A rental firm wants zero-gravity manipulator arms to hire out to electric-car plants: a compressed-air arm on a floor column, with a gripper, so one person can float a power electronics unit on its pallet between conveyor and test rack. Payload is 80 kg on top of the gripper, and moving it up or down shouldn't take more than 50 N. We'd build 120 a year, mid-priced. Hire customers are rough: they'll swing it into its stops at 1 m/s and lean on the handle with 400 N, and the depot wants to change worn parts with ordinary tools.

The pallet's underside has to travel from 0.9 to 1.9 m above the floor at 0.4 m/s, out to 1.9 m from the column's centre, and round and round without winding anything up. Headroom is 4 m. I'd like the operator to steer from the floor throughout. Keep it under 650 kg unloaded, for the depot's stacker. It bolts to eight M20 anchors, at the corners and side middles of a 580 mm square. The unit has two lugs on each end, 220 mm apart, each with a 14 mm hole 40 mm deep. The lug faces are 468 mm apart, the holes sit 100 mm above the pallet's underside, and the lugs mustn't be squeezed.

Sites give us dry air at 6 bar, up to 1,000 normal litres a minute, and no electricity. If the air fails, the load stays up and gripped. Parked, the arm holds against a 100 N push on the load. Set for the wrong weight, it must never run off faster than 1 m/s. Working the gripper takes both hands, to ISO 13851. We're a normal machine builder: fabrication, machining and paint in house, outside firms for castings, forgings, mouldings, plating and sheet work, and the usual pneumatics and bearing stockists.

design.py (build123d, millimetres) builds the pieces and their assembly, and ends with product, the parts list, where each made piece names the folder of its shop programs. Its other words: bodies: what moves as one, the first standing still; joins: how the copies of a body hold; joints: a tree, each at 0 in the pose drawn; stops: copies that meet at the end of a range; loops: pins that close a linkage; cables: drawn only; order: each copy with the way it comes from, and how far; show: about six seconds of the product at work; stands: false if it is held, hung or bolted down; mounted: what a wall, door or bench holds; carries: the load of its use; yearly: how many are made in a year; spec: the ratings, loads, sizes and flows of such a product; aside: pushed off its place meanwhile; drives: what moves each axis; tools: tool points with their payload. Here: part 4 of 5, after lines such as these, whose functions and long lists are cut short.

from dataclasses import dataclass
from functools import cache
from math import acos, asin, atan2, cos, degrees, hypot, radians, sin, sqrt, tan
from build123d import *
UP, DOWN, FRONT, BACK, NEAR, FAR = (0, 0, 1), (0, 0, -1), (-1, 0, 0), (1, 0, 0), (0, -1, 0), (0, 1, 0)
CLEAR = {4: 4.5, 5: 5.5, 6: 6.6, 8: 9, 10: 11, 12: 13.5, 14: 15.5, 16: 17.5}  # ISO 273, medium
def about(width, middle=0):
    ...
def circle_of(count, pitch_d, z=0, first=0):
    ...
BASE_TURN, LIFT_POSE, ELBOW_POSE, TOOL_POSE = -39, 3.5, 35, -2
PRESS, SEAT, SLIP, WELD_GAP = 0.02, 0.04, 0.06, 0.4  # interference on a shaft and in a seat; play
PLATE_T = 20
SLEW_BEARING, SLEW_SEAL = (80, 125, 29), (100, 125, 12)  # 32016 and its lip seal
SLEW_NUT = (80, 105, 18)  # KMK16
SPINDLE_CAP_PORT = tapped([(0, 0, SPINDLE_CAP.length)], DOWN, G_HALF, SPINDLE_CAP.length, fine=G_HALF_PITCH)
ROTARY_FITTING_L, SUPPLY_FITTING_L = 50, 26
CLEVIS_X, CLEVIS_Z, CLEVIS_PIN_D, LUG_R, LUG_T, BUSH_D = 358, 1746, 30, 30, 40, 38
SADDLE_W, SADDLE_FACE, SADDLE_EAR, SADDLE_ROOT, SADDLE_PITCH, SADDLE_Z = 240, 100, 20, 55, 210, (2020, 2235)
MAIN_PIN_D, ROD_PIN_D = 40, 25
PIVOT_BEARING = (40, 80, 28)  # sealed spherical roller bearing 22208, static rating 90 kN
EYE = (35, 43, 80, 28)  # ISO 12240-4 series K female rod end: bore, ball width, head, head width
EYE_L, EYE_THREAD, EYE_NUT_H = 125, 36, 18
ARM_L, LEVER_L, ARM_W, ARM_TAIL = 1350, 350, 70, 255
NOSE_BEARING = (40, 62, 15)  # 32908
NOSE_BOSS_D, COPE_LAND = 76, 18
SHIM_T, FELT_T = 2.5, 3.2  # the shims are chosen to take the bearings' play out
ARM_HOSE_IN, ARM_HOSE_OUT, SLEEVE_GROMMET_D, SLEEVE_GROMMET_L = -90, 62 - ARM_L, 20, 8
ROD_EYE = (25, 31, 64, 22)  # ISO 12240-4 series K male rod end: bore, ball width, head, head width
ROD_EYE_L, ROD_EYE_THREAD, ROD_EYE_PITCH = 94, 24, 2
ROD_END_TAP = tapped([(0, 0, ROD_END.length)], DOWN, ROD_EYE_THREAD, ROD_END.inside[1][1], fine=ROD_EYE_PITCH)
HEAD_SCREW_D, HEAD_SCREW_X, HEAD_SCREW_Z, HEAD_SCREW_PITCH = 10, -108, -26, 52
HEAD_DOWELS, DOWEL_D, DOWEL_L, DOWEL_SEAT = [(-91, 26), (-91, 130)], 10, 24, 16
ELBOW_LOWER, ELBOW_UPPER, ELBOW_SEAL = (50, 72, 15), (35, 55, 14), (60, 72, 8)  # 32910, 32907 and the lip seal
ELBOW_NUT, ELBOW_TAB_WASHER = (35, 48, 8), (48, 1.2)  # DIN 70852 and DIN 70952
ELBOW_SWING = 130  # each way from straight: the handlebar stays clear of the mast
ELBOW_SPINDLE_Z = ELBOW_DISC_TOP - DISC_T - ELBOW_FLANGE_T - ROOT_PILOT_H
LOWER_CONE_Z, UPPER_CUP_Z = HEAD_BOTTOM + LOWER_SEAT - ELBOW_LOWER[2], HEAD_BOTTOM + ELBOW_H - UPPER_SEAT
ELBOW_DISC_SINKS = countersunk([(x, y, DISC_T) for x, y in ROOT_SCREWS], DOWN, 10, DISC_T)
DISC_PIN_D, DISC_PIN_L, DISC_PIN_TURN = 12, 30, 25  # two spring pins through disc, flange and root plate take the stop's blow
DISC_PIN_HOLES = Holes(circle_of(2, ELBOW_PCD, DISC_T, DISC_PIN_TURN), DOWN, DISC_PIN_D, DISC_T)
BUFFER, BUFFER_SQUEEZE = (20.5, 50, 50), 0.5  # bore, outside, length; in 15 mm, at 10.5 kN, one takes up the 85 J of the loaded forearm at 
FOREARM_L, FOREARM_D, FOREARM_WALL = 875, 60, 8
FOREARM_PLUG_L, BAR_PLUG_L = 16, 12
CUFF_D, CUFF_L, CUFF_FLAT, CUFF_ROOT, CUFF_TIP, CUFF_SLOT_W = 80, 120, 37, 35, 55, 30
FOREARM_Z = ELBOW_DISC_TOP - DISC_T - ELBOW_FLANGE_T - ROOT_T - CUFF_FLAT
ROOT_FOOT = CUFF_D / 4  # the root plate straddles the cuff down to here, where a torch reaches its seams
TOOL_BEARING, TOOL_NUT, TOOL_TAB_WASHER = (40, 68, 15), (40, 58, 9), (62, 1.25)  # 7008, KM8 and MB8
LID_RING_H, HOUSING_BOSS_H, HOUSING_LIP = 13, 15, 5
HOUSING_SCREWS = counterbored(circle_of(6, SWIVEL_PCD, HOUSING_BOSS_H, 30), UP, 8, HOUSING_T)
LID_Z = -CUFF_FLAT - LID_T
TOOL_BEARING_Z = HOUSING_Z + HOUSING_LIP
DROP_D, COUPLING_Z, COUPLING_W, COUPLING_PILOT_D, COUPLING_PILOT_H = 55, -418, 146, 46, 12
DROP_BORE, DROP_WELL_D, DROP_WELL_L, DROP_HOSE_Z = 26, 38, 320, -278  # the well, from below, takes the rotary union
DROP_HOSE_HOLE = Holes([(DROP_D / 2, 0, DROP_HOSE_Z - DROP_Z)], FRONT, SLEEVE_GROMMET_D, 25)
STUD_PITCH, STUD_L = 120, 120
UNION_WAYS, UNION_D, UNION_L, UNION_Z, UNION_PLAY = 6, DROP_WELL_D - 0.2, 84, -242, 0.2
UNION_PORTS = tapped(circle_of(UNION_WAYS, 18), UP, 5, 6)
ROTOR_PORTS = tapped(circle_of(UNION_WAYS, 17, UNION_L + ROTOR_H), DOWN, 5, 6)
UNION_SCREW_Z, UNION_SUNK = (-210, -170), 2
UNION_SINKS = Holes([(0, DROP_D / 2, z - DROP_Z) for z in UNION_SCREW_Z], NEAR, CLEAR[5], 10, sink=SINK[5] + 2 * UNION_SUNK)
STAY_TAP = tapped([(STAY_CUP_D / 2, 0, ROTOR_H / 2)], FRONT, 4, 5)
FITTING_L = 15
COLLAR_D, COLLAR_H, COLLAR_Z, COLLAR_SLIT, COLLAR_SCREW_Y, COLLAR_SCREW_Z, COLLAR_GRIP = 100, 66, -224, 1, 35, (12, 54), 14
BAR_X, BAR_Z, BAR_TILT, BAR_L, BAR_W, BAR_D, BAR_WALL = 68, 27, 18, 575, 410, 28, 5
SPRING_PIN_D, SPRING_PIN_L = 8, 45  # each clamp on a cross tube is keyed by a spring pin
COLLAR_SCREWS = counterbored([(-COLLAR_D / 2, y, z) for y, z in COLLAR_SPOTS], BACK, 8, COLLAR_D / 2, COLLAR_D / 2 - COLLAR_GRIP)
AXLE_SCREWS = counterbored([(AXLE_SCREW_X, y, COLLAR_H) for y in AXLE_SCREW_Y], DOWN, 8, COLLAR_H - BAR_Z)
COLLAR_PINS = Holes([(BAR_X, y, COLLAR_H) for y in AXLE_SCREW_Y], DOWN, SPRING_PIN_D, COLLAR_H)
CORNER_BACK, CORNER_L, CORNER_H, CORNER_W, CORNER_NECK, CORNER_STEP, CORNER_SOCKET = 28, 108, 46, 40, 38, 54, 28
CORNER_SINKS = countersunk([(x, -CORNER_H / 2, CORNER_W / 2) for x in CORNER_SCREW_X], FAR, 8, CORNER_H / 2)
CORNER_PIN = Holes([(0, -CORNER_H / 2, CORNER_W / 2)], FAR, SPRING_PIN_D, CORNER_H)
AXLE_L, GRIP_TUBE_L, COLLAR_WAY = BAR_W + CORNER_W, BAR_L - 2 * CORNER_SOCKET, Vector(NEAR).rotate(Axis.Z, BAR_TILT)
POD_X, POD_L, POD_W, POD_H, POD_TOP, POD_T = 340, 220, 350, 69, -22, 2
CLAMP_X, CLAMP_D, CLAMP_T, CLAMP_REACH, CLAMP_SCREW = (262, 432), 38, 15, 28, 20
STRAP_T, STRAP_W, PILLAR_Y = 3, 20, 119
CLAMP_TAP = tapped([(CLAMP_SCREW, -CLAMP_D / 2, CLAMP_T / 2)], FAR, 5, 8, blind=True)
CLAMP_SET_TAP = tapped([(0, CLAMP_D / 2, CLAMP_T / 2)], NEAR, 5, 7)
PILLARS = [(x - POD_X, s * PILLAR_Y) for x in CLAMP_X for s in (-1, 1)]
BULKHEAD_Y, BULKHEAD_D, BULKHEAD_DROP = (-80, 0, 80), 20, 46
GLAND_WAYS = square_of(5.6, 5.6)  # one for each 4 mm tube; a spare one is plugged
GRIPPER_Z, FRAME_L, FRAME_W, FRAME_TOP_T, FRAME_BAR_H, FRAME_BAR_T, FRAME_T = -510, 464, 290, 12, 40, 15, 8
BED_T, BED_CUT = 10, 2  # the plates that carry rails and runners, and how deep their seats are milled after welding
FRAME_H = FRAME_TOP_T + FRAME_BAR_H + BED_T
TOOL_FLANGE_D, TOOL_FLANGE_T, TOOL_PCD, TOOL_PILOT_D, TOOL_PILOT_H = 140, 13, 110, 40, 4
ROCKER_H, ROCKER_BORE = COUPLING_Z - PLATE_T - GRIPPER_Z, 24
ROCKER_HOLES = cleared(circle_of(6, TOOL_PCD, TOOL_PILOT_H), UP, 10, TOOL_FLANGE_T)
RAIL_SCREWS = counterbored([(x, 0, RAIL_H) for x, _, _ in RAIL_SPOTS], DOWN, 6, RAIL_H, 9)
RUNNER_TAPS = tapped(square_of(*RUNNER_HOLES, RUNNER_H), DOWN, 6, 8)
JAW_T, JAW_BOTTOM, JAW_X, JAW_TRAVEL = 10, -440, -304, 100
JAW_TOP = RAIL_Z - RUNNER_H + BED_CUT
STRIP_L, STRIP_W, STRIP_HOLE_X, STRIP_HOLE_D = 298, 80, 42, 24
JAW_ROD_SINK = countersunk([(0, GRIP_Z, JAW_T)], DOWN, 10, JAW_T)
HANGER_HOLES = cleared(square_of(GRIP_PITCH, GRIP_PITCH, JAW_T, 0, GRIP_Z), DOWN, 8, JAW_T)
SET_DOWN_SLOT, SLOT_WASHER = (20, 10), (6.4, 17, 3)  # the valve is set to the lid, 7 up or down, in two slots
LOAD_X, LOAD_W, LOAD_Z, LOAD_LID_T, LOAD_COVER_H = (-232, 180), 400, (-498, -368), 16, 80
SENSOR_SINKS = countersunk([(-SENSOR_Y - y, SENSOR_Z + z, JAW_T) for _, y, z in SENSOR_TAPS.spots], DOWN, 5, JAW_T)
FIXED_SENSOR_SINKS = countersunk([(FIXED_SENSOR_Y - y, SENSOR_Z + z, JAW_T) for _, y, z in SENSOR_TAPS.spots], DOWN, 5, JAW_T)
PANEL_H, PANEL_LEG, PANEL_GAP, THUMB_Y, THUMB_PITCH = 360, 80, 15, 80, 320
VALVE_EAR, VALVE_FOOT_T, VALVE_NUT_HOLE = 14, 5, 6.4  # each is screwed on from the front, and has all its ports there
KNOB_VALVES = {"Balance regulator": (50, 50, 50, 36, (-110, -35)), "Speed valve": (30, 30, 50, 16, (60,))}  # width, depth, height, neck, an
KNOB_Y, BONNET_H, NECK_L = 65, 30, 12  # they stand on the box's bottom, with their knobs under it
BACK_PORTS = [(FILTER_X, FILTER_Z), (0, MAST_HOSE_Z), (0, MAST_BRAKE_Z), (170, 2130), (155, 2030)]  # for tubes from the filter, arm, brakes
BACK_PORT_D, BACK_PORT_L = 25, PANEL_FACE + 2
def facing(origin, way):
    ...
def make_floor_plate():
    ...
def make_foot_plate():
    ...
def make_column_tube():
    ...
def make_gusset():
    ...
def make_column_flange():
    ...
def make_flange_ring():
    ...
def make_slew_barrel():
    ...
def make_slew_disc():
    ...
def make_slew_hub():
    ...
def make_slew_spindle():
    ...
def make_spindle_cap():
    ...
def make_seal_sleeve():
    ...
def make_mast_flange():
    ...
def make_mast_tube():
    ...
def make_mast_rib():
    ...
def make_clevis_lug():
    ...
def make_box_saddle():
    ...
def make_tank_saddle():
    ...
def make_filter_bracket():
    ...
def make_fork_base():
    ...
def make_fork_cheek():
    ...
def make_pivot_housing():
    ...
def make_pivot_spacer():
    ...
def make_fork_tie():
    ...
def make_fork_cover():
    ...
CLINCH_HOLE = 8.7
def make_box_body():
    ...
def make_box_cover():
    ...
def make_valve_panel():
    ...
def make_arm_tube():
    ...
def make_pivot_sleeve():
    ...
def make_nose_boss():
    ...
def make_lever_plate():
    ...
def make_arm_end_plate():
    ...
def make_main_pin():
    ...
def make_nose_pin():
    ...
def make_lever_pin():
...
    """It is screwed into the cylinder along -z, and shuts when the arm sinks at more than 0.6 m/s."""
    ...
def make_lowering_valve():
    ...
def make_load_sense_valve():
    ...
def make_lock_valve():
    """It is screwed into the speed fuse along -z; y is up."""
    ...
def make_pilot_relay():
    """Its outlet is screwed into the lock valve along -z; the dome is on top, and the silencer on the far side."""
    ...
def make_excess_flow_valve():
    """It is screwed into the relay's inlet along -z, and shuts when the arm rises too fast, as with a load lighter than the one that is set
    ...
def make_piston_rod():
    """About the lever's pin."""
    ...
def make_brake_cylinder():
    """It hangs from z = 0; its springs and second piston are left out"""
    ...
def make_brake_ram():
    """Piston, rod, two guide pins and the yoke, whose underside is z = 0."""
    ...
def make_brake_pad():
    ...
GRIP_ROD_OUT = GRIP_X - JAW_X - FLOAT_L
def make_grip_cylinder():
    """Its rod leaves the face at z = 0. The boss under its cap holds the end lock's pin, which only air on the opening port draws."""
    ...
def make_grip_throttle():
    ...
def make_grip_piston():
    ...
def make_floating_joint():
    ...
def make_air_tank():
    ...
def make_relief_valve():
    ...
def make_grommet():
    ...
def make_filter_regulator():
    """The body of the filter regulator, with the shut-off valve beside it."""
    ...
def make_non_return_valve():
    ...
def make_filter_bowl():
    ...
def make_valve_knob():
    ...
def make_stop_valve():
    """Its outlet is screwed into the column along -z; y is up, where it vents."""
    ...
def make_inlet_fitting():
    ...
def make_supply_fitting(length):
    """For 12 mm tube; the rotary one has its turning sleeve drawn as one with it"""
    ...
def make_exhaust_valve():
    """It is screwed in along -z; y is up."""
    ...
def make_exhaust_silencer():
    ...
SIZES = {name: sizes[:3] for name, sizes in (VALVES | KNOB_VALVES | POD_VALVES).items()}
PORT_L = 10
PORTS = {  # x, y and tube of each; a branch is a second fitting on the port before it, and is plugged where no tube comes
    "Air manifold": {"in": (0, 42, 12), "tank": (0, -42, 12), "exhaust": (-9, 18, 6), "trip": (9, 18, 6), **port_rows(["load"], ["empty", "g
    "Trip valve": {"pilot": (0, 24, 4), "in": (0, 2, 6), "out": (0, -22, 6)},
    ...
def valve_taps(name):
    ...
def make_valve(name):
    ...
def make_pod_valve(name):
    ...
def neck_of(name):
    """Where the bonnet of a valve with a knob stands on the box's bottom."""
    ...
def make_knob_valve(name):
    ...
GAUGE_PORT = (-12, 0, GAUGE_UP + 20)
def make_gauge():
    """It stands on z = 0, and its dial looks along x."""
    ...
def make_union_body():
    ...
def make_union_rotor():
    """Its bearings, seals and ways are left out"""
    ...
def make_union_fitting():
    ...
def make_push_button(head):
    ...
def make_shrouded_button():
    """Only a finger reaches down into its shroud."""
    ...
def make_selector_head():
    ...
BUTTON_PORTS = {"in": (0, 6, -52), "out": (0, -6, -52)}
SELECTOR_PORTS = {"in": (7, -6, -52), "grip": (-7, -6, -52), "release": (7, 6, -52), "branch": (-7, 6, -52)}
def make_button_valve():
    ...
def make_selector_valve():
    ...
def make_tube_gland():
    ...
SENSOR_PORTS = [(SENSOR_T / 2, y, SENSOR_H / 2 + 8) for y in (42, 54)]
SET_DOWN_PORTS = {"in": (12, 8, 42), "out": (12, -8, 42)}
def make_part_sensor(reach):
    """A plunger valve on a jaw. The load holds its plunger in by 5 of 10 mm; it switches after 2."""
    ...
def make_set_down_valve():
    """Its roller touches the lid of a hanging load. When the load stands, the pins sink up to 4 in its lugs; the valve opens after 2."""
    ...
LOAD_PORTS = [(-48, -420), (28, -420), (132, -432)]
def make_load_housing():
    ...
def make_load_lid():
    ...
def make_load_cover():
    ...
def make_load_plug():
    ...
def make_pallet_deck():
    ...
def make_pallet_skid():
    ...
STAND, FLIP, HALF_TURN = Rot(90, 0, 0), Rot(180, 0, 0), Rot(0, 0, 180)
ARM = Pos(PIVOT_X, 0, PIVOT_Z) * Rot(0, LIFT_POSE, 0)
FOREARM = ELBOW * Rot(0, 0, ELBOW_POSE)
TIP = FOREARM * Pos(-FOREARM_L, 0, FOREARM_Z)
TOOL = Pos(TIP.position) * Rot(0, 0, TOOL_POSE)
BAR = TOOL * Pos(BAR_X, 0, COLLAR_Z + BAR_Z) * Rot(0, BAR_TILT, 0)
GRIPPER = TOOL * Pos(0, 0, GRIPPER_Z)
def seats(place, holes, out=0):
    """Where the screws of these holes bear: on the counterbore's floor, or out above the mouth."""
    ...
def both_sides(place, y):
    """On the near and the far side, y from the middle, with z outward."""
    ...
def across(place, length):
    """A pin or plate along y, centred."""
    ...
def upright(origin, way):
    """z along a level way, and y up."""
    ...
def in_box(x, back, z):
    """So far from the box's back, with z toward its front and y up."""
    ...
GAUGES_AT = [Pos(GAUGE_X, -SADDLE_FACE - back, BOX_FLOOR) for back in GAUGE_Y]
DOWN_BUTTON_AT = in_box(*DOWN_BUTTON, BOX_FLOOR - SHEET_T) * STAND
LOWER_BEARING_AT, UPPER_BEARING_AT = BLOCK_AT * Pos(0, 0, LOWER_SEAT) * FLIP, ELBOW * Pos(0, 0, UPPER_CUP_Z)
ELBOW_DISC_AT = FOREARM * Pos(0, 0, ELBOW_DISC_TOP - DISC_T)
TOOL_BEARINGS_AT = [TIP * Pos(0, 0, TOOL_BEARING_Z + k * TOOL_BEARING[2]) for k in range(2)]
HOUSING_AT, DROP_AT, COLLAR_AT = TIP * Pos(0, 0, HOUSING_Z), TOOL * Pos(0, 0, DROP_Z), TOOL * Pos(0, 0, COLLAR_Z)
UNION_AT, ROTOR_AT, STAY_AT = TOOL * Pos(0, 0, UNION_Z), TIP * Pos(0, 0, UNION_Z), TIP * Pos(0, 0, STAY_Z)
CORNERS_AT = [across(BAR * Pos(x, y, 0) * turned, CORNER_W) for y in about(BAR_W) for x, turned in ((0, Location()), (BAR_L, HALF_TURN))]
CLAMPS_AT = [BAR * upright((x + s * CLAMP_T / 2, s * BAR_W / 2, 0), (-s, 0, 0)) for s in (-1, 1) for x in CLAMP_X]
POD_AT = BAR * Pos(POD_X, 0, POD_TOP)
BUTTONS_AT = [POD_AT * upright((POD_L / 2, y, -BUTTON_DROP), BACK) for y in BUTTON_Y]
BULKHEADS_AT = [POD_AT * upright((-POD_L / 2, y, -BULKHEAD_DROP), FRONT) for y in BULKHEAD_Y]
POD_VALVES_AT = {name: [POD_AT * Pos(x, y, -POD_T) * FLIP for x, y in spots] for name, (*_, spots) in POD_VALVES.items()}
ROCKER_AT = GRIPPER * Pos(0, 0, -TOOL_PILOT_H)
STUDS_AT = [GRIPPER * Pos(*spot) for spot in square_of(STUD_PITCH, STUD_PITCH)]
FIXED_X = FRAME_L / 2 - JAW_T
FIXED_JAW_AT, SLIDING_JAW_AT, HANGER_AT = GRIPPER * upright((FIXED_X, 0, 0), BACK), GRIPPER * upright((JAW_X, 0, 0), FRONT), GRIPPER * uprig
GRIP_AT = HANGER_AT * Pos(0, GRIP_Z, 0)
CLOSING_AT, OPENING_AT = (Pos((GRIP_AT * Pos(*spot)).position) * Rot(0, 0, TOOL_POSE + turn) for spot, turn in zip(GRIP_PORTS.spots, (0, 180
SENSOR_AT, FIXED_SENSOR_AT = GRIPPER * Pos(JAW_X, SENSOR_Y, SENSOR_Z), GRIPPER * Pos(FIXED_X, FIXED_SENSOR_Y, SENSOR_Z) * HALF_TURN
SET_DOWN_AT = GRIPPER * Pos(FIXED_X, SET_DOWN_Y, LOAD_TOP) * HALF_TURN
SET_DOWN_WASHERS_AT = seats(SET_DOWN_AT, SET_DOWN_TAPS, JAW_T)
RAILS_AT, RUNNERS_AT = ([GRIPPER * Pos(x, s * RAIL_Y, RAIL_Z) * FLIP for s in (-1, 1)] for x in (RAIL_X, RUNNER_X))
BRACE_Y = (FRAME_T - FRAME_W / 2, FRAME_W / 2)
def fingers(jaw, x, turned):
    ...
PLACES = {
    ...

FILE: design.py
    "forearm": {
        "Elbow spindle": [FOREARM * Pos(0, 0, ELBOW_SPINDLE_Z)],
        "Lower elbow cone": [LOWER_BEARING_AT],
        "Upper elbow cone": [UPPER_BEARING_AT],
        "Elbow tab washer": [FOREARM * Pos(0, 0, UPPER_CUP_Z + ELBOW_UPPER[2])],
        "Elbow nut": [FOREARM * Pos(0, 0, UPPER_CUP_Z + ELBOW_UPPER[2] + ELBOW_TAB_WASHER[1])],
        "Elbow disc": [ELBOW_DISC_AT],
        "Elbow disc screw": seats(ELBOW_DISC_AT, ELBOW_DISC_SINKS),
        "Disc pin": seats(ELBOW_DISC_AT, DISC_PIN_HOLES, -DISC_PIN_L - 0.5),
        "Root plate": [FOREARM * Pos(0, 0, FOREARM_Z + ROOT_FOOT)],
        "Forearm tube": [FOREARM * Pos(0, 0, FOREARM_Z)],
        "Forearm cuff": [FOREARM * upright((-CUFF_ROOT, 0, FOREARM_Z), BACK), TIP * FLIP * upright((-CUFF_TIP, 0, 0), BACK)],
        "Forearm plug": [FOREARM * facing((x - s * FOREARM_PLUG_L, 0, FOREARM_Z), (s, 0, 0)) for s, x in ((1, CUFF_L - CUFF_ROOT), (-1, -FOREARM_L - CUFF_TIP))],
        "Swivel lid": [TIP * Pos(0, 0, LID_Z - LID_RING_H)],
        "Union rotor": [ROTOR_AT],
        "Union stay": [STAY_AT],
        "Stay set screw": seats(STAY_AT, STAY_TAP, -SLIP / 2),
        "Union fitting": seats(ROTOR_AT, ROTOR_PORTS),
        "Swivel housing": [HOUSING_AT],
        "Housing screw": seats(HOUSING_AT, HOUSING_SCREWS),
        "Tool outer ring": TOOL_BEARINGS_AT,
    },
    "tool": {
        "Drop shaft": [DROP_AT],
        "Tool inner ring": TOOL_BEARINGS_AT,
        "Tool tab washer": [TOOL * Pos(0, 0, TOOL_BEARING_Z + 2 * TOOL_BEARING[2])],
        "Tool nut": [TOOL * Pos(0, 0, TOOL_BEARING_Z + 2 * TOOL_BEARING[2] + TOOL_TAB_WASHER[1])],
        "Union body": [UNION_AT],
        "Union screw": seats(DROP_AT, UNION_SINKS, -UNION_SUNK),
        "Union fitting": seats(UNION_AT, UNION_PORTS),
        "Sleeve grommet": seats(DROP_AT, DROP_HOSE_HOLE, -SLEEVE_GROMMET_L),
        "Coupling plate": [TOOL * Pos(0, 0, COUPLING_Z - PLATE_T)],
        "Collar body": [COLLAR_AT],
        "Collar cap": [COLLAR_AT],
        "Collar screw": seats(COLLAR_AT, COLLAR_SCREWS),
        "Handlebar axle": [across(BAR, AXLE_L)],
        "Axle screw": seats(COLLAR_AT, AXLE_SCREWS),
        "Cross tube": [across(BAR * Pos(BAR_L, 0, 0), AXLE_L)],
        "Grip tube": [BAR * upright((CORNER_SOCKET, y, 0), BACK) for y in about(BAR_W)],
        "Corner block": CORNERS_AT,
        "Corner screw": [s for at in CORNERS_AT for s in seats(at, CORNER_SINKS)],
        "Spring pin": seats(COLLAR_AT, COLLAR_PINS, BAR_Z - SPRING_PIN_L / 2 - COLLAR_H) + [s for at in CORNERS_AT for s in seats(at, CORNER_PIN, -(CORNER_H + SPRING_PIN_L) / 2)],
        "Handlebar plug": [s for x in (0, BAR_L) for s in both_sides(BAR * Pos(x, 0, 0), AXLE_L / 2 - BAR_PLUG_L)],
        "Pod clamp": CLAMPS_AT,
        "Clamp set screw": [s for at in CLAMPS_AT for s in seats(at, CLAMP_SET_TAP)],
        "Pod strap": [BAR * Pos(x, 0, POD_TOP) for x in CLAMP_X],
        "Strap screw": [s for at in CLAMPS_AT for s in seats(at, CLAMP_TAP, STRAP_T)],
        "Pod lid": [POD_AT * Plane((0, 0, 0), x_dir=FAR, z_dir=DOWN).location],
        "Pod pillar": [POD_AT * Pos(x, y, POD_T - POD_H) for x, y in PILLARS],
        "Lid screw": [POD_AT * Pos(x, y, STRAP_T) for x, y in PILLARS],
        "Pod tray": [POD_AT * Pos(0, 0, -POD_H)],

        "Tray screw": [POD_AT * Pos(x, y, -POD_H) * FLIP for x, y in PILLARS],
        "Push button": BUTTONS_AT[::4],
        "Jaw selector": BUTTONS_AT[1:2],
        "Stop button": BUTTONS_AT[2:3],
        "Brake button": BUTTONS_AT[3:4],
        "Button valve": [b * Pos(0, 0, -POD_T) for b in BUTTONS_AT[:1] + BUTTONS_AT[2:]],
        "Selector valve": [BUTTONS_AT[1] * Pos(0, 0, -POD_T)],
        "Tube gland": BULKHEADS_AT,
        "Gland nut": [b * Pos(0, 0, -POD_T) * FLIP for b in BULKHEADS_AT],
        **POD_VALVES_AT,
        "Pod valve screw": [s for name, spots in POD_VALVES_AT.items() for at in spots for s in seats(at, valve_taps(name), POD_T)],
        "Coupling rocker": [ROCKER_AT],
        "Rocker screw": [ROCKER_AT * Pos(x, y, z + TOOL_FLANGE_T) for x, y, z in ROCKER_HOLES.spots],
        "Levelling stud": [s * Pos(0, 0, STUD_L - FRAME_TOP_T) for s in STUDS_AT],
        "Stud nut": [s * Pos(0, 0, z) for z in (0, ROCKER_H - 10.8, ROCKER_H + PLATE_T) for s in STUDS_AT],
        "Frame top": [GRIPPER * Pos(0, 0, -FRAME_TOP_T)],
        "Frame bar": [GRIPPER * Pos(0, y, BED_T - FRAME_H) for y in about(FRAME_W - FRAME_BAR_T)],
        "Frame bottom": [GRIPPER * Pos(0, 0, -FRAME_H)],
        "Fixed jaw": [FIXED_JAW_AT],
        "Fixed brace": [GRIPPER * Pos(FIXED_X, y, -FRAME_H) * STAND for y in BRACE_Y],
        "Cylinder hanger": [HANGER_AT],
        "Grip cylinder": [GRIP_AT],
        "Grip throttle": [CLOSING_AT, OPENING_AT],
        "Grip cylinder screw": seats(HANGER_AT, HANGER_HOLES),
        "Guide rail": RAILS_AT,
        "Rail screw": [s for at in RAILS_AT for s in seats(at, RAIL_SCREWS)],
        **fingers(FIXED_JAW_AT, FIXED_X, HALF_TURN),
        "Fixed jaw sensor": [FIXED_SENSOR_AT],
        "Set-down valve": [SET_DOWN_AT],
        "Set-down washer": SET_DOWN_WASHERS_AT,
        "Set-down screw": [w * Pos(0, 0, SLOT_WASHER[2]) for w in SET_DOWN_WASHERS_AT],
        "Sensor screw": seats(FIXED_JAW_AT, FIXED_SENSOR_SINKS),
        "Load housing": [GRIPPER],
        "Load lid": [GRIPPER],
        "Load cover": [GRIPPER],
        "Load plug": [GRIPPER * Pos(x, -LOAD_W / 2, z - 42) for x, z in LOAD_PORTS],
        "Pallet deck": [GRIPPER],
        "Pallet skid": [GRIPPER],
    },
    "jaw": {
        "Sliding jaw": [SLIDING_JAW_AT],
        "Jaw strip": [GRIPPER * Pos(JAW_X, y, JAW_TOP - BED_T) for y in about(FRAME_W - STRIP_W)],
        "Sliding brace": [GRIPPER * Pos(JAW_X, y, JAW_TOP - BED_T) * STAND for y in BRACE_Y],
        "Guide runner": RUNNERS_AT,
        "Runner screw": [s for at in RUNNERS_AT for s in seats(at, RUNNER_TAPS, BED_T - BED_CUT)],
        "Grip piston": [GRIP_AT],
        "Floating joint": [GRIP_AT * Pos(0, 0, GRIP_ROD_OUT)],
        "Grip rod screw": seats(SLIDING_JAW_AT, JAW_ROD_SINK),
        "Part sensor": [SENSOR_AT],
        "Sensor screw": seats(SLIDING_JAW_AT, SENSOR_SINKS),
        **fingers(SLIDING_JAW_AT, JAW_X, Location()),
    },
}
COPIES = {}  # piece: the body and the place of each copy, in the order of their numbers
for _body, _pieces in PLACES.items():
    for _piece, _places in _pieces.items():
        COPIES.setdefault(_piece, []).extend((_body, place) for place in _places)


def placed(piece, shape):
    return [place * shape for _, place in COPIES[piece]]


if __name__ == "__main__":
    assembly = Compound(children=[
        *placed("Floor plate", make_floor_plate()),  # Floor plate
        *placed("Foot plate", make_foot_plate()),  # Foot plate
        *placed("Column tube", make_column_tube()),  # Column tube
        *placed("Gusset", make_gusset()),  # Gusset
        *placed("Column flange", make_column_flange()),  # Column flange
        *placed("Flange ring", make_flange_ring()),  # Flange ring
        *placed("Slew barrel", make_slew_barrel()),  # Slew barrel
        *placed("Slew hub", make_slew_hub()),  # Slew hub
        *placed("Slew disc", make_slew_disc()),  # Slew disc
        *placed("Slew spindle", make_slew_spindle()),  # Slew spindle
        *placed("Spindle cap", make_spindle_cap()),  # Spindle cap
        *placed("Seal sleeve", make_seal_sleeve()),  # Seal sleeve
        *placed("Mast flange", make_mast_flange()),  # Mast flange
        *placed("Mast tube", make_mast_tube()),  # Mast tube
        *placed("Mast rib", make_mast_rib()),  # Mast rib
        *placed("Clevis lug", make_clevis_lug()),  # Clevis lug
        *placed("Box saddle", make_box_saddle()),  # Box saddle
        *placed("Tank saddle", make_tank_saddle()),  # Tank saddle
        *placed("Filter bracket", make_filter_bracket()),  # Filter bracket
        *placed("Fork base", make_fork_base()),  # Fork base
        *placed("Fork cheek", make_fork_cheek()),  # Fork cheek
        *placed("Fork tie", make_fork_tie()),  # Fork tie
        *placed("Pivot housing", make_pivot_housing()),  # Pivot housing
        *placed("Pivot spacer", make_pivot_spacer()),  # Pivot spacer
        *placed("Fork cover", make_fork_cover()),  # Fork cover
        *placed("Box body", make_box_body()),  # Box body
        *placed("Box cover", make_box_cover()),  # Box cover
        *placed("Valve panel", make_valve_panel()),  # Valve panel
        *placed("Arm tube", make_arm_tube()),  # Arm tube
        *placed("Pivot sleeve", make_pivot_sleeve()),  # Pivot sleeve
        *placed("Nose boss", make_nose_boss()),  # Nose boss
        *placed("Lever plate", make_lever_plate()),  # Lever plate
        *placed("Arm end plate", make_arm_end_plate()),  # Arm end plate
        *placed("Levelling tube", make_levelling_tube()),  # Levelling tube
        *placed("Threaded end", make_threaded_end()),  # Threaded end
        *placed("Left-hand end", make_left_hand_end()),  # Left-hand end
        *placed("Main pin", make_main_pin()),  # Main pin
        *placed("Nose pin", make_nose_pin()),  # Nose pin
        *placed("Lever pin", make_lever_pin()),  # Lever pin
        *placed("Rod pin", make_rod_pin()),  # Rod pin
        *placed("Clevis pin", make_clevis_pin()),  # Clevis pin
        *placed("Lever washer", make_lever_washer()),  # Lever washer
        *placed("Rod washer", make_rod_washer()),  # Rod washer
        *placed("Lever spacer", make_lever_spacer()),  # Lever spacer
        *placed("Rod spacer", make_rod_spacer()),  # Rod spacer
        *placed("Near head plate", make_near_head_plate()),  # Near head plate
        *placed("Far head plate", make_far_head_plate()),  # Far head plate
        *placed("Head brace", make_head_brace()),  # Head brace
        *placed("Brake bracket", make_brake_bracket()),  # Brake bracket
        *placed("Elbow barrel", make_elbow_barrel()),  # Elbow barrel
        *placed("Elbow block", make_elbow_block()),  # Elbow block
        *placed("Elbow striker", make_elbow_striker()),  # Elbow striker
        *placed("Stop ear", make_stop_ear()),  # Stop ear
        *placed("Stop rod", make_stop_rod()),  # Stop rod
        *placed("Stop collar", make_stop_collar()),  # Stop collar
        *placed("Elbow spindle", make_elbow_spindle()),  # Elbow spindle
        *placed("Elbow cap", make_elbow_cap()),  # Elbow cap
        *placed("Elbow disc", make_elbow_disc()),  # Elbow disc
        *placed("Forearm tube", make_forearm_tube()),  # Forearm tube
        *placed("Forearm cuff", make_forearm_cuff()),  # Forearm cuff
        *placed("Root plate", make_root_plate()),  # Root plate
        *placed("Swivel lid", make_swivel_lid()),  # Swivel lid
        *placed("Swivel housing", make_swivel_housing()),  # Swivel housing
        *placed("Drop shaft", make_drop_shaft()),  # Drop shaft
        *placed("Union stay", make_union_stay()),  # Union stay
        *placed("Coupling plate", make_coupling_plate()),  # Coupling plate
        *placed("Coupling rocker", make_coupling_rocker()),  # Coupling rocker
        *placed("Collar body", make_collar_body()),  # Collar body
        *placed("Collar cap", make_collar_cap()),  # Collar cap
        *placed("Handlebar axle", make_handlebar_axle()),  # Handlebar axle
        *placed("Cross tube", make_cross_tube()),  # Cross tube
        *placed("Grip tube", make_grip_tube()),  # Grip tube
        *placed("Corner block", make_corner_block()),  # Corner block
        *placed("Pod clamp", make_pod_clamp()),  # Pod clamp
        *placed("Pod strap", make_pod_strap()),  # Pod strap
        *placed("Pod lid", make_pod_lid()),  # Pod lid
        *placed("Pod tray", make_pod_tray()),  # Pod tray
        *placed("Frame top", make_frame_top()),  # Frame top
        *placed("Frame bar", make_frame_bar()),  # Frame bar
        *placed("Frame bottom", make_frame_bottom()),  # Frame bottom
        *placed("Fixed jaw", make_fixed_jaw()),  # Fixed jaw
        *placed("Fixed brace", make_fixed_brace()),  # Fixed brace
        *placed("Cylinder hanger", make_cylinder_hanger()),  # Cylinder hanger
        *placed("Sliding jaw", make_sliding_jaw()),  # Sliding jaw
        *placed("Sliding brace", make_sliding_brace()),  # Sliding brace
        *placed("Jaw strip", make_jaw_strip()),  # Jaw strip
        *placed("Jaw finger", make_jaw_finger()),  # Jaw finger
        *placed("Finger pad", make_finger_pad()),  # Finger pad
        *placed("Slew cup", make_cup(*SLEW_BEARING)),  # Slew cup
        *placed("Slew cone", make_cone(*SLEW_BEARING)),  # Slew cone
        *placed("Nose cup", make_cup(*NOSE_BEARING)),  # Nose cup
        *placed("Nose cone", make_cone(*NOSE_BEARING)),  # Nose cone
        *placed("Lower elbow cup", make_cup(*ELBOW_LOWER)),  # Lower elbow cup
        *placed("Lower elbow cone", make_cone(*ELBOW_LOWER)),  # Lower elbow cone
        *placed("Upper elbow cup", make_cup(*ELBOW_UPPER)),  # Upper elbow cup
        *placed("Upper elbow cone", make_cone(*ELBOW_UPPER)),  # Upper elbow cone
        *placed("Tool outer ring", make_outer_ring(*TOOL_BEARING)),  # Tool outer ring
        *placed("Tool inner ring", make_inner_ring(*TOOL_BEARING)),  # Tool inner ring
        *placed("Slew seal", make_lip_seal(*SLEW_SEAL)),  # Slew seal
        *placed("Elbow seal", make_lip_seal(*ELBOW_SEAL)),  # Elbow seal
        *placed("Slew nut", make_lock_nut(*SLEW_NUT)),  # Slew nut
        *placed("Elbow nut", make_lock_nut(*ELBOW_NUT)),  # Elbow nut
        *placed("Elbow tab washer", make_tab_washer(ELBOW_NUT, ELBOW_TAB_WASHER)),  # Elbow tab washer
        *placed("Tool nut", make_lock_nut(*TOOL_NUT)),  # Tool nut
        *placed("Tool tab washer", make_tab_washer(TOOL_NUT, TOOL_TAB_WASHER)),  # Tool tab washer
        *placed("Pivot outer ring", make_outer_ring(*PIVOT_BEARING)),  # Pivot outer ring
        *placed("Pivot inner ring", make_inner_ring(*PIVOT_BEARING)),  # Pivot inner ring
        *placed("Stop buffer", make_ring(*BUFFER)),  # Stop buffer
        *placed("Grease nipple", make_grease_nipple()),  # Grease nipple
        *placed("Clevis bush", make_ring(CLEVIS_PIN_D, BUSH_D + SEAT, LUG_T, 0.6)),  # Clevis bush
        *placed("Nose shim", make_ring(MAIN_PIN_D + 0.1, 50, SHIM_T, 0.1)),  # Nose shim
        *placed("Nose felt", make_ring(48.5, NOSE_BOSS_D - 2, FELT_T)),  # Nose felt
        *placed("Cylinder eye", make_cylinder_eye()),  # Cylinder eye
        *placed("Cylinder inner ring", make_eye_ball(EYE)),  # Cylinder inner ring
        *placed("Cylinder eye nut", make_nut(EYE_THREAD, 55, EYE_NUT_H)),  # Cylinder eye nut
        *placed("Levelling eye", make_levelling_eye()),  # Levelling eye
        *placed("Levelling inner ring", make_eye_ball(ROD_EYE)),  # Levelling inner ring
        *placed("Levelling nut", make_nut(ROD_EYE_THREAD, 36, 12)),  # Levelling nut
        *placed("Left-hand eye", make_levelling_eye()),  # Left-hand eye
        *placed("Left-hand inner ring", make_eye_ball(ROD_EYE)),  # Left-hand inner ring
        *placed("Left-hand nut", make_nut(ROD_EYE_THREAD, 36, 12)),  # Left-hand nut
        *placed("Guide rail", make_guide_rail()),  # Guide rail
        *placed("Guide runner", make_guide_runner()),  # Guide runner
        *placed("Lift cylinder", make_lift_cylinder()),  # Lift cylinder
        *placed("Speed fuse", make_speed_fuse()),  # Speed fuse
        *placed("Lock valve", make_lock_valve()),  # Lock valve
        *placed("Lowering valve", make_lowering_valve()),  # Lowering valve
        *placed("Load-sense valve", make_load_sense_valve()),  # Load-sense valve
        *placed("Piston rod", make_piston_rod()),  # Piston rod
        *placed("Brake cylinder", make_brake_cylinder()),  # Brake cylinder
        *placed("Brake ram", make_brake_ram()),  # Brake ram
        *placed("Brake pad", make_brake_pad()),  # Brake pad
        *placed("Grip cylinder", make_grip_cylinder()),  # Grip cylinder
        *placed("Grip piston", make_grip_piston()),  # Grip piston
        *placed("Grip throttle", make_grip_throttle()),  # Grip throttle
        *placed("Floating joint", make_floating_joint()),  # Floating joint
        *placed("Air tank", make_air_tank()),  # Air tank
        *placed("Relief valve", make_relief_valve()),  # Relief valve
        *placed("Sleeve grommet", make_ring(SLEEVE_GROMMET_D - 3, SLEEVE_GROMMET_D + 0.2, SLEEVE_GROMMET_L)),  # Sleeve grommet
        *placed("Cover washer", make_ring(CLEAR[5], 12, 2)),  # Cover washer
        *placed("Forearm plug", make_tube_plug(FOREARM_D - 2 * FOREARM_WALL, FOREARM_PLUG_L)),  # Forearm plug
        *placed("Handlebar plug", make_tube_plug(BAR_D - 2 * BAR_WALL, BAR_PLUG_L)),  # Handlebar plug
        *placed("Grommet", make_grommet()),  # Grommet
        *placed("Box grommet", make_ring(BACK_PORT_D - 4, BACK_PORT_D + 0.2, BACK_PORT_L)),  # Box grommet
        *placed("Filter regulator", make_filter_regulator()),  # Filter regulator
        *placed("Non-return valve", make_non_return_valve()),  # Non-return valve
        *placed("Filter bowl", make_filter_bowl()),  # Filter bowl
        *placed("Valve knob", make_valve_knob()),  # Valve knob
        *placed("Inlet fitting", make_inlet_fitting()),  # Inlet fitting
        *placed("Rotary fitting", make_supply_fitting(ROTARY_FITTING_L)),  # Rotary fitting
        *placed("Supply fitting", make_supply_fitting(SUPPLY_FITTING_L)),  # Supply fitting
        *placed("Stop valve", make_stop_valve()),  # Stop valve
        *placed("Exhaust valve", make_exhaust_valve()),  # Exhaust valve
        *placed("Exhaust silencer", make_exhaust_silencer()),  # Exhaust silencer
        *placed("Air manifold", make_valve("Air manifold")),  # Air manifold
        *placed("Trip valve", make_valve("Trip valve")),  # Trip valve
        *placed("Control manifold", make_valve("Control manifold")),  # Control manifold
        *placed("Run valve", make_valve("Run valve")),  # Run valve
        *placed("Inhibit valve", make_valve("Inhibit valve")),  # Inhibit valve
        *placed("Load valve", make_valve("Load valve")),  # Load valve
        *placed("Grip delay valve", make_valve("Grip delay valve")),  # Grip delay valve
        *placed("Speed valve", make_knob_valve("Speed valve")),  # Speed valve
        *placed("Speed valve nut", make_nut(KNOB_VALVES["Speed valve"][3], 24, 8)),  # Speed valve nut
        *placed("Pressure gauge", make_gauge()),  # Pressure gauge
        *placed("Balance regulator", make_knob_valve("Balance regulator")),  # Balance regulator
        *placed("Regulator nut", make_nut(KNOB_VALVES["Balance regulator"][3], 46, 8)),  # Regulator nut
        *placed("Pilot valve", make_valve("Pilot valve")),  # Pilot valve
        *placed("Shuttle valve", make_valve("Shuttle valve")),  # Shuttle valve
        *placed("Tube connector", make_valve("Tube connector")),  # Tube connector
        *placed("Pilot relay", make_pilot_relay()),  # Pilot relay
        *placed("Excess-flow valve", make_excess_flow_valve()),  # Excess-flow valve
        *placed("Union body", make_union_body()),  # Union body
        *placed("Union rotor", make_union_rotor()),  # Union rotor
        *placed("Union fitting", make_union_fitting()),  # Union fitting
        *placed("Push button", make_shrouded_button()),  # Push button
        *placed("Jaw selector", make_selector_head()),  # Jaw selector
        *placed("Brake button", make_push_button(22)),  # Brake button
        *placed("Stop button", make_push_button(38)),  # Stop button
        *placed("Button valve", make_button_valve()),  # Button valve
        *placed("Selector valve", make_selector_valve()),  # Selector valve
        *placed("Tube gland", make_tube_gland()),  # Tube gland
        *placed("Gland nut", make_nut(BULKHEAD_D, 30, 10)),  # Gland nut
        *placed("Two-hand valve", make_pod_valve("Two-hand valve")),  # Two-hand valve
        *placed("Pod distributor", make_pod_valve("Pod distributor")),  # Pod distributor
        *placed("Part sensor", make_part_sensor(LOAD_X[0] - JAW_X)),  # Part sensor
        *placed("Fixed jaw sensor", make_part_sensor(FIXED_X - LOAD_X[1])),  # Fixed jaw sensor
        *placed("Set-down valve", make_set_down_valve()),  # Set-down valve
        *placed("Pod pillar", make_pod_pillar()),  # Pod pillar
        *placed("Panel spacer", make_ring(8.4, 16, PANEL_GAP)),  # Panel spacer
        *placed("Clinch nut", make_clinch_nut(6, CLINCH_HOLE, 11, 4)),  # Clinch nut
        *placed("Valve nut", make_clinch_nut(5, VALVE_NUT_HOLE, 8.7, 2)),  # Valve nut
        *placed("Cover stud", make_cover_stud()),  # Cover stud
        *placed("Thumb screw", make_thumb_screw()),  # Thumb screw
        *placed("Foot screw", make_sunk_screw(16, 35)),  # Foot screw
        *placed("Jack screw", make_set_screw(16, 20)),  # Jack screw
        *placed("Flange screw", make_cap_screw(12, 20)),  # Flange screw
        *placed("Slew disc screw", make_sunk_screw(8, 20)),  # Slew disc screw
        *placed("Spindle cap screw", make_cap_screw(6, 20)),  # Spindle cap screw
        *placed("Unit screw", make_cap_screw(14, 30)),  # Unit screw
        *placed("Pin screw", make_sunk_screw(10, 25)),  # Pin screw
        *placed("Cover screw", make_button_screw(5, 12)),  # Cover screw
        *placed("Slew brake screw", make_cap_screw(8, 25)),  # Slew brake screw
        *placed("Tank screw", make_cap_screw(8, 30)),  # Tank screw
        *placed("Filter screw", make_cap_screw(6, 65)),  # Filter screw
        *placed("Valve screw", make_button_screw(5, 10)),  # Valve screw
        *placed("Gauge screw", make_button_screw(5, 10)),  # Gauge screw
        *placed("Box screw", make_cap_screw(8, 30)),  # Box screw
        *placed("Pad screw", make_sunk_screw(5, 12)),  # Pad screw
        *placed("Sleeve set screw", make_set_screw(6, 10)),  # Sleeve set screw
        *placed("Head dowel", make_dowel(DOWEL_D, DOWEL_L)),  # Head dowel
        *placed("Head screw", make_cap_screw(HEAD_SCREW_D, 16)),  # Head screw
        *placed("Nose pin screw", make_sunk_screw(10, 25)),  # Nose pin screw
        *placed("Cap screw", make_sunk_screw(5, 16)),  # Cap screw
        *placed("Elbow brake screw", make_cap_screw(8, 20)),  # Elbow brake screw
        *placed("Elbow disc screw", make_sunk_screw(10, 35)),  # Elbow disc screw
        *placed("Disc pin", make_spring_pin(DISC_PIN_D, 2.5, DISC_PIN_L)),  # Disc pin
        *placed("Stay set screw", make_set_screw(4, 4)),  # Stay set screw
        *placed("Union screw", make_sunk_screw(5, 12)),  # Union screw
        *placed("Housing screw", make_cap_screw(8, 35)),  # Housing screw
        *placed("Collar screw", make_cap_screw(8, 25)),  # Collar screw
        *placed("Axle screw", make_cap_screw(8, 50)),  # Axle screw
        *placed("Corner screw", make_sunk_screw(8, 45)),  # Corner screw
        *placed("Spring pin", make_spring_pin(SPRING_PIN_D, 1.5, SPRING_PIN_L)),  # Spring pin
        *placed("Clamp set screw", make_set_screw(5, 5)),  # Clamp set screw
        *placed("Strap screw", make_button_screw(5, 10)),  # Strap screw
        *placed("Lid screw", make_button_screw(5, 12)),  # Lid screw
        *placed("Tray screw", make_button_screw(5, 10)),  # Tray screw
        *placed("Pod valve screw", make_button_screw(5, 10)),  # Pod valve screw
        *placed("Rocker screw", make_cap_screw(10, 25)),  # Rocker screw
        *placed("Levelling stud", make_stud()),  # Levelling stud
        *placed("Stud nut", make_nut(12, 18, 10.8)),  # Stud nut
        *placed("Grip cylinder screw", make_cap_screw(8, 25)),  # Grip cylinder screw
        *placed("Sensor screw", make_sunk_screw(5, 20)),  # Sensor screw
        *placed("Set-down screw", make_cap_screw(6, 25)),  # Set-down screw
        *placed("Set-down washer", make_ring(*SLOT_WASHER, 0.1)),  # Set-down washer
        *placed("Rail screw", make_cap_screw(6, 20)),  # Rail screw
        *placed("Runner screw", make_cap_screw(6, 14)),  # Runner screw
        *placed("Grip rod screw", make_sunk_screw(10, 25)),  # Grip rod screw
        *placed("Finger screw", make_sunk_screw(8, 20)),  # Finger screw
        *placed("Finger pad screw", make_sunk_screw(4, 10)),  # Finger pad screw
        *placed("Finger pin", make_finger_pin()),  # Finger pin
        *placed("Load housing", make_load_housing()),  # Load housing
        *placed("Load lid", make_load_lid()),  # Load lid
        *placed("Load cover", make_load_cover()),  # Load cover
        *placed("Load plug", make_load_plug()),  # Load plug
        *placed("Pallet deck", make_pallet_deck()),  # Pallet deck
        *placed("Pallet skid", make_pallet_skid()),  # Pallet skid
    ])


# ======== The product

S235, S355, DC01, C45, ALLOY, ALU = "mild steel S235", "structural steel S355", "steel DC01", "steel C45", "alloy steel 42CrMo4", "aluminium 6061-T6"
GREY, ARM_GREY, HEAD_GREY, VALVE = "#b8b2ae paint", "#a5a19a paint", "#837e79 paint", "#9aa0a6 paint"
DISC, BLACK, ZINC, STEEL, ANODISED = "blackened steel", "blackened steel", "zinc steel", "steel", "aluminium"
LIFT_CYLINDER = "low-friction tie-rod pneumatic cylinder, made to order: bore 160, stroke 350, 10 bar, end cushions, rear fork with a 41 gap"
ROLLER_EYE = "sealed rod end with spherical roller bearing, series K, "
BRAKE_CYLINDER = "guided brake thruster, spring-applied with 4 kN, released by air on two pistons of bore 80, stroke 10"
PIVOT_BEARING_NAME = "sealed spherical roller bearing 22208, 40 x 80 x 28"
PLUNGER_VALVE = "3/2 plunger valve M5 with adjustable overtravel plunger, set to "
GRIP_CYLINDER = "pneumatic cylinder ISO 15552 with an end lock at the cap, bore 50, stroke 100, extended rod with female thread"
ROTARY_UNION = "in-line rotary union for air, 6 ways M5, 10 bar, 38 x 98, with ball bearings and a hardened stainless shaft"
SERVICE_UNIT = "air service unit G1/2: shut-off valve and filter regulator, 40 micron"
LOAD = "vehicle power electronics unit on its pallet"
SUPPLY_MPA, PEAK_MPA, PAYLOAD_KG = 0.6, 0.7, 80


def made(folder, material, finish):
    return {"folder": folder, "material": material, "finish": finish}


def standard(name, finish=BLACK):
    return {"bought": name, "finish": finish}


def bought(name, finish, grams, threads=(), **more):
    return {"bought": name, "finish": finish, "grams": grams, **({"threads": threads} if threads else {}), **more}


def thread(male, d, pitch, start, end):
    return {"male": male, "d": d, "pitch": pitch, "from": list(start), "to": list(end)}


def male(d, pitch, length):
    """From z = 0 down."""
    return thread(True, d, pitch, (0, 0, 0), (0, 0, -length))


def neck_thread(name):
    return thread(True, KNOB_VALVES[name][3], 1.5, neck_of(name), neck_of(name) + Vector(NEAR) * NECK_L)


def left(threads):
    return [{**t, "left": True} for t in threads]


def threads_of(holes):
    return [thread(False, holes.d, holes.pitch, spot, Vector(spot) + Vector(holes.along) * holes.depth) for spot in holes.spots]


def of(piece, body=None):
    """The names of a piece's copies, or of those on one body."""
    return [f"{piece}-{k + 1}" for k, (on, _) in enumerate(COPIES[piece]) if body in (None, on)]


def one(*pieces):
    return [name if name[-1].isdigit() else name + "-1" for name in pieces]


def point(place, spot=(0, 0, 0)):
    return list((place * Pos(*spot)).position)


def heading(place, way):
    return [b - a for a, b in zip(point(place), point(place, Vector(way).normalized()))]


def joined(how, piece, *others):
    return [[*one(piece), name, how] for other in others for name in (one(other) if other[-1].isdigit() else of(other))]


def put(names, way=UP, travel=60, on=Location()):
    return {"put": names, "from": heading(on, way), "travel": travel}


def along_z(names, travel=45, sign=1):
    """Steps that bring copies in along their own z, as a screw goes; those that come the same way go together."""
    ways = {}
    for name in names:
        piece, _, number = name.rpartition("-")
        way = heading(COPIES[piece][int(number) - 1][1], (0, 0, sign))
        ways.setdefault(tuple(round(v, 4) for v in way), (way, []))[1].append(name)
    return [{"put": group, "from": way, "travel": travel} for way, group in ways.values()]


def from_the_side(names, middle, travel=110):
    """Screws on a circle round a shaft: each comes in from outside, and then along its own z."""
    steps = []
    for step in (along_z([name])[0] for name in names):
        piece, _, number = step["put"][0].rpartition("-")
        out = COPIES[piece][int(number) - 1][1].position - middle.position
        steps.append({"put": step["put"], "path": [[v * travel for v in step["from"]], list(Vector(out.X, out.Y, 0).normalized() * 400)]})
    return steps


def pairs(first, second, travel=60):
    """The two parts of each bought bearing go in together."""
    return [{**along_z([a], travel)[0], "put": [a, b]} for a, b in zip(of(first), of(second))]


def group(name, *steps):
    return {"group": name, "steps": list(steps)}


def hinge(name, on, moves, place, axis, **more):
    return {"name": name, "type": "hinge", "on": on, "moves": moves, "at": point(place), "axis": list(axis), **more}


def slide(name, on, moves, place, axis, span):
    return {"name": name, "type": "slide", "on": on, "moves": moves, "at": point(place), "axis": heading(place, axis), "range": span}


def air_drive(joint, parts, bore, rod, speed, lever=1, pistons=1, spring=0):
    """A cylinder's force in N, less its spring's, or its moment in N m on a lever in m."""
    area = pistons * 3.1416 / 4 * (bore ** 2 - rod ** 2) * lever
    return {"joint": joint, "by": one(*parts), "rated": round(area * SUPPLY_MPA - spring), "peak": round(area * PEAK_MPA - spring), "speed": speed}


def brake_steps(body, cylinder, screws):
    return [group(body, put([cylinder, *of("Brake ram", body)]), put(of("Brake pad", body), DOWN), *along_z(of("Pad screw", body))),
            put(["@" + body], DOWN, 40), *along_z(of(screws))]


def pin_steps(body):
    return [put(of("Rod pin", body), NEAR, 140), *along_z(of("Rod washer", body)[:2]), *along_z(of("Pin screw", body)[:2])]


def finger_steps(body):
    return [*along_z(of("Finger pin", body), 60), *along_z(of("Finger pad", body)), *along_z(of("Finger pad screw", body))]


def via(body, place, *stations):
    """Points of a tube's way, each with its direction."""
    return [[body, point(place, spot), heading(place, way)] for spot, way in stations]


def air_line(d, *parts, finish="#c4c4c2 plastic"):
    return {"d": d, "finish": finish, "through": [station for part in parts for station in part]}


def radial(turn, r, z, out=1):
    c, s = cos(radians(turn)), sin(radians(turn))
    return (r * c, r * s, z), (out * c, out * s, 0)


def bent(body, d, *corners):
    """The way of a tube that runs straight from corner to corner, and takes each in an arc of a little over three diameters."""
    spots = [Vector(corner) for corner in corners]
    ways = [(b - a).normalized() for a, b in zip(spots, spots[1:])]
    stations = [(spots[0], ways[0])]
    for corner, before, after in zip(spots[1:], ways, ways[1:]):
        back = 3.2 * d * tan(radians(before.get_angle(after)) / 2)
        stations += [(corner - before * back, before), (corner + after * back, after)] if back > 0.5 else [(corner, after)]
    return [[body, list(spot), list(way)] for spot, way in stations + [(spots[-1], ways[-1])]]


def points(place, *spots):
    return [point(place, spot) for spot in spots]


def out_of(port, length):
    """A port looks along its z; the tube leaves it straight."""
    return points(port, (0, 0, 0), (0, 0, length))


def into(port, length):
    return out_of(port, length)[::-1]


def valve_port(name, way, copy=0):
    x, y, _ = PORTS[name][way]
    return COPIES[name][copy][1] * Pos(x, y, SIZES[name][1] + PORT_L)


def back_port(k, x=0, z=0):
    return in_box(BACK_PORTS[k][0] + x, 0, BACK_PORTS[k][1] + z)


def valve_ports(name, copy=0):
    return {way: valve_port(name, way, copy) for way in PORTS[name]}


def button_ports(head, ports=BUTTON_PORTS):
    """Those of the valve behind a head."""
    return {way: head * Pos(0, 0, -POD_T) * facing(spot, DOWN) for way, spot in ports.items()}


def in_front(port, back):
    """From a port in the box straight out to a level so far from the box's back."""
    return out_of(port, back + SADDLE_FACE + port.position.Y)


def box_way(start, end, back):
    return in_front(start, back) + in_front(end, back)[::-1]


def box_line(d, start, end, back):
    return air_line(d, bent("mast", d, *box_way(start, end, back)), finish=BLUE_TUBE)

def floor_line(start, port, back):
    """To a port that stands up from the box's bottom."""
    return air_line(4, bent("mast", 4, *in_front(start, back), *into(port, 20)), finish=BLUE_TUBE)


def cylinder_line(start, back, x, z, place, port):
    """Through the box's back to a valve on the lift cylinder, in a loop that lets the cylinder swing."""
    hole = back_port(3, x, z)
    return air_line(4, bent("mast", 4, *box_way(start, hole, back), point(hole, (0, 0, -15))), via("cylinder", place, (Vector(port) - Vector(0, 25, 0), FAR), (port, FAR)))


def arm_line(d, start, y, hole, back):
    """From a valve through the box's back, up the mast, and through the main arm to its nose."""
    z = BACK_PORTS[hole][1]
    return [*bent("mast", d, *box_way(start, back_port(hole, y), back)), *via("mast", WORLD, ((y, -80, z), FAR), ((y, -35, z + 45), UP), ((y, y - 35, 2260), UP), ((45, y, 2400), UP)),
            *via("main arm", ARM, ((ARM_HOSE_IN + 1.5, y, -ARM_W / 2 - 8), UP), ((ARM_HOSE_IN - 48.5, y, 7), FRONT), ((ARM_HOSE_OUT + 48, y, -6), FRONT), ((ARM_HOSE_OUT, y, ARM_W / 2 - 3), (-0.2, 0, 1)))]


def gland_way(port, length, gland, k):
    """From a port in the pod, out through one hole of a gland."""
    x, y, _ = GLAND_WAYS[k]
    return out_of(port, length) + points(BULKHEADS_AT[gland], (x, y, -50), (x, y, 20), (x, y, 45))


def hose_way(k):
    """Five tubes pass the drop shaft's grommet side by side."""
    z, y, _ = circle_of(5, 9)[k]
    return y, DROP_HOSE_Z + z


def union_port(k):
    return UNION_AT * facing(UNION_PORTS.spots[k], DOWN) * Pos(0, 0, FITTING_L)


def union_line(start, way, k):
    """From the pod into the drop shaft, and up to a port of the rotary union."""
    y, z = hose_way(way)
    return air_line(4, bent("tool", 4, *start, *points(TOOL, (75, y, z), (32, y, z)), *into(union_port(k), UNION_Z - FITTING_L - z)))


def gripper_line(start, way, *end):
    """From the pod into the drop shaft, and down through the coupling into the gripper's frame."""
    y, z = hose_way(way)
    return air_line(4, bent("tool", 4, *start, *points(TOOL, (60, y, z), (5, y, z), (5, y, GRIPPER_Z - 25)), *end))


def shaft_line(k, *end):
    """From a port of the rotary union straight down into the gripper's frame."""
    return air_line(4, bent("tool", 4, *out_of(union_port(k), UNION_Z - FITTING_L - GRIPPER_Z + 25), *end))


def sensor_line(start, k):
    """From the frame to the sliding jaw's sensor, in a loop that lets the jaw open."""
    x, y, z = SENSOR_PORTS[k]
    return air_line(4, bent("tool", 4, *start, *points(GRIPPER, (-130, 50 + 6 * k, -205), (-130, 60 + 6 * k, -250))),
                    via("jaw", SENSOR_AT, ((120, 6 * k - 30, 20), (-1, 0.4, 0)), ((x + 30, y - 8, z + 22), (-1, 0.3, 0)), ((x, y, z), DOWN)))


def set_down_way(way, up):
    return into(SET_DOWN_AT * Pos(*SET_DOWN_PORTS[way]), up)


WORLD, BLUE_TUBE = Location(), "#2f6fb3 plastic"
MAINS, TRIP, CONTROLS, CORES, LOAD_VALVE, DELAY, INHIBIT, RUN, SPEED, TWO_HAND, DISTRIBUTOR = map(valve_ports, (
    "Air manifold", "Trip valve", "Control manifold", "Tube connector", "Load valve", "Grip delay valve", "Inhibit valve", "Run valve", "Speed valve", "Two-hand valve", "Pod distributor"))
BRAKE_VALVE, OPEN_GATE, LOWER_GATE = (valve_ports("Pilot valve", k) for k in range(3))
LOWER_SHUTTLE, BALANCE_SHUTTLE = (valve_ports("Shuttle valve", k) for k in range(2))
EMPTY, LOADED = (valve_ports("Balance regulator", k) for k in range(2))
DOWN_VALVE, LEFT_HAND, STOP_BUTTON, BRAKE_BUTTON, RIGHT_HAND = map(button_ports, [DOWN_BUTTON_AT, BUTTONS_AT[0], *BUTTONS_AT[2:]])
SELECTOR = button_ports(BUTTONS_AT[1], SELECTOR_PORTS)
BOX_LINES = [  # tube, its two ports, and how far from the box's back it crosses
    (6, MAINS["trip"], TRIP["in"], 96),
    (6, TRIP["out"], CONTROLS["in"], 100),
    (6, CONTROLS["pod"], CORES["supply"], 96),
    (4, CONTROLS["brakes"], BRAKE_VALVE["in"], 100),
    (4, CONTROLS["lock"], RUN["in"], 92),
    (4, MAINS["empty"], EMPTY["in"], 128),
    (4, MAINS["load"], LOAD_VALVE["in"], 92),
    (4, LOAD_VALVE["loaded"], LOADED["in"], 132),
    (4, EMPTY["out"], BALANCE_SHUTTLE["second"], 116),
    (4, LOADED["out"], BALANCE_SHUTTLE["first"], 120),
    (4, BALANCE_SHUTTLE["out"], SPEED["in"], 108),
    (4, CORES["run"], BRAKE_VALVE["pilot"], 96),
    (4, CORES["run branch"], INHIBIT["in"], 104),
    (4, INHIBIT["out"], RUN["pilot"], 96),
    (4, CORES["gripped"], DELAY["in"], 76),
    (4, DELAY["out"], LOAD_VALVE["set"], 88),
    (4, CORES["release branch"], OPEN_GATE["pilot"], 88),
    (4, LOAD_VALVE["empty"], OPEN_GATE["in"], 88),
    (4, OPEN_GATE["out"], CORES["open"], 96),
    (4, CORES["release"], LOWER_GATE["pilot"], 92),
    (4, LOAD_VALVE["branch"], LOWER_GATE["in"], 96),
    (4, LOWER_GATE["out"], LOWER_SHUTTLE["first"], 88),
    (4, LOWER_SHUTTLE["out"], INHIBIT["pilot"], 92),
]
POD_LINES = [  # each port, and how far the tube leaves it straight
    (STOP_BUTTON["out"], 13, DISTRIBUTOR["in"], 20),
    (DISTRIBUTOR["left"], 20, LEFT_HAND["in"], 13),
    (DISTRIBUTOR["brake"], 17, BRAKE_BUTTON["in"], 8),
    (DISTRIBUTOR["right"], 26, RIGHT_HAND["in"], 28),
    (LEFT_HAND["out"], 8, TWO_HAND["left"], 17),
    (RIGHT_HAND["out"], 10, TWO_HAND["right"], 26),
    (TWO_HAND["out"], 23, SELECTOR["in"], 33),
]
GAUGE_PORTS_AT, FIXED_SENSOR_PORTS_AT = [at * Pos(*GAUGE_PORT) for at in GAUGES_AT], [FIXED_SENSOR_AT * Pos(*port) for port in SENSOR_PORTS]
ELBOW_RANGE = [-ELBOW_SWING - ELBOW_POSE, ELBOW_SWING - ELBOW_POSE]
ROD_EYE_SHANK = thread(True, ROD_EYE_THREAD, ROD_EYE_PITCH, (40, 0, 0), (ROD_EYE_L, 0, 0))
UNDER_RUNNERS = [f"Rail screw-{k}" for k in (3, 4, 8, 9)]
JAW_ASIDE = {name: [v * JAW_TRAVEL for v in heading(GRIPPER, FRONT)] for piece in PLACES["jaw"] for name in of(piece, "jaw")}

product = {
    "name": "Pneumatic zero-gravity manipulator with frame gripper",
    "yearly": 120,
    "pieces": {
        "Floor plate": made("floor_plate", S235, GREY),
        "Foot plate": made("foot_plate", S235, GREY),
        "Column tube": made("column_tube", S235, GREY),
        "Gusset": made("gusset", S235, GREY),
        "Column flange": made("column_flange", S235, GREY),
        "Flange ring": made("flange_ring", S355, GREY),
        "Slew barrel": made("slew_barrel", S355, GREY),
        "Slew hub": made("slew_hub", S355, GREY),
        "Slew disc": made("slew_disc", S355, DISC),
        "Slew spindle": made("slew_spindle", ALLOY, BLACK),
        "Spindle cap": {**made("spindle_cap", ALU, ANODISED), "threads": threads_of(SPINDLE_CAP_PORT)},
        "Seal sleeve": made("seal_sleeve", C45, BLACK),
        "Mast flange": made("mast_flange", S235, GREY),
        "Mast tube": made("mast_tube", S235, GREY),
        "Mast rib": made("mast_rib", S235, GREY),
        "Clevis lug": made("clevis_lug", S235, GREY),
        "Box saddle": made("box_saddle", S235, GREY),
        "Tank saddle": made("tank_saddle", S235, GREY),
        "Filter bracket": made("filter_bracket", S235, GREY),
        "Fork base": made("fork_base", S235, GREY),
        "Fork cheek": made("fork_cheek", S235, GREY),
        "Fork tie": made("fork_tie", S235, GREY),
        "Pivot housing": made("pivot_housing", C45, BLACK),
        "Pivot spacer": made("pivot_spacer", C45, ZINC),
        "Fork cover": made("fork_cover", "ABS", "#bdb6b1 plastic"),
        "Box body": made("box_body", DC01, GREY),
        "Box cover": made("box_cover", DC01, GREY),
        "Valve panel": made("valve_panel", DC01, GREY),
        "Arm tube": made("arm_tube", S355, ARM_GREY),
        "Pivot sleeve": made("pivot_sleeve", S355, ARM_GREY),
        "Nose boss": made("nose_boss", S355, ARM_GREY),
        "Lever plate": made("lever_plate", S355, ARM_GREY),
        "Arm end plate": made("arm_end_plate", S355, ARM_GREY),
        "Levelling tube": made("levelling_tube", S355, GREY),
        "Threaded end": {**made("threaded_end", S355, GREY), "threads": threads_of(ROD_END_TAP)},
        "Left-hand end": {**made("left_hand_end", S355, GREY), "threads": left(threads_of(ROD_END_TAP))},
        "Main pin": made("main_pin", ALLOY, BLACK),
        "Nose pin": made("nose_pin", ALLOY, BLACK),
        "Lever pin": made("lever_pin", ALLOY, BLACK),
        "Rod pin": made("rod_pin", ALLOY, BLACK),
        "Clevis pin": made("clevis_pin", ALLOY, BLACK),
        "Lever washer": made("lever_washer", C45, BLACK),
        "Rod washer": made("rod_washer", C45, BLACK),
        "Lever spacer": made("lever_spacer", C45, ZINC),
        "Rod spacer": made("rod_spacer", C45, ZINC),
        "Near head plate": made("near_head_plate", S355, HEAD_GREY),
        "Far head plate": made("far_head_plate", S355, HEAD_GREY),
        "Head brace": made("head_brace", S355, HEAD_GREY),
        "Brake bracket": made("brake_bracket", S355, HEAD_GREY),
        "Elbow barrel": made("elbow_barrel", S355, GREY),
        "Elbow block": made("elbow_block", S355, GREY),
        "Elbow striker": made("elbow_striker", S355, GREY),
        "Stop ear": made("stop_ear", S355, GREY),
        "Stop rod": made("stop_rod", ALLOY, BLACK),
        "Stop collar": made("stop_collar", C45, BLACK),
        "Elbow spindle": made("elbow_spindle", ALLOY, BLACK),
        "Elbow cap": made("elbow_cap", ALU, ANODISED),
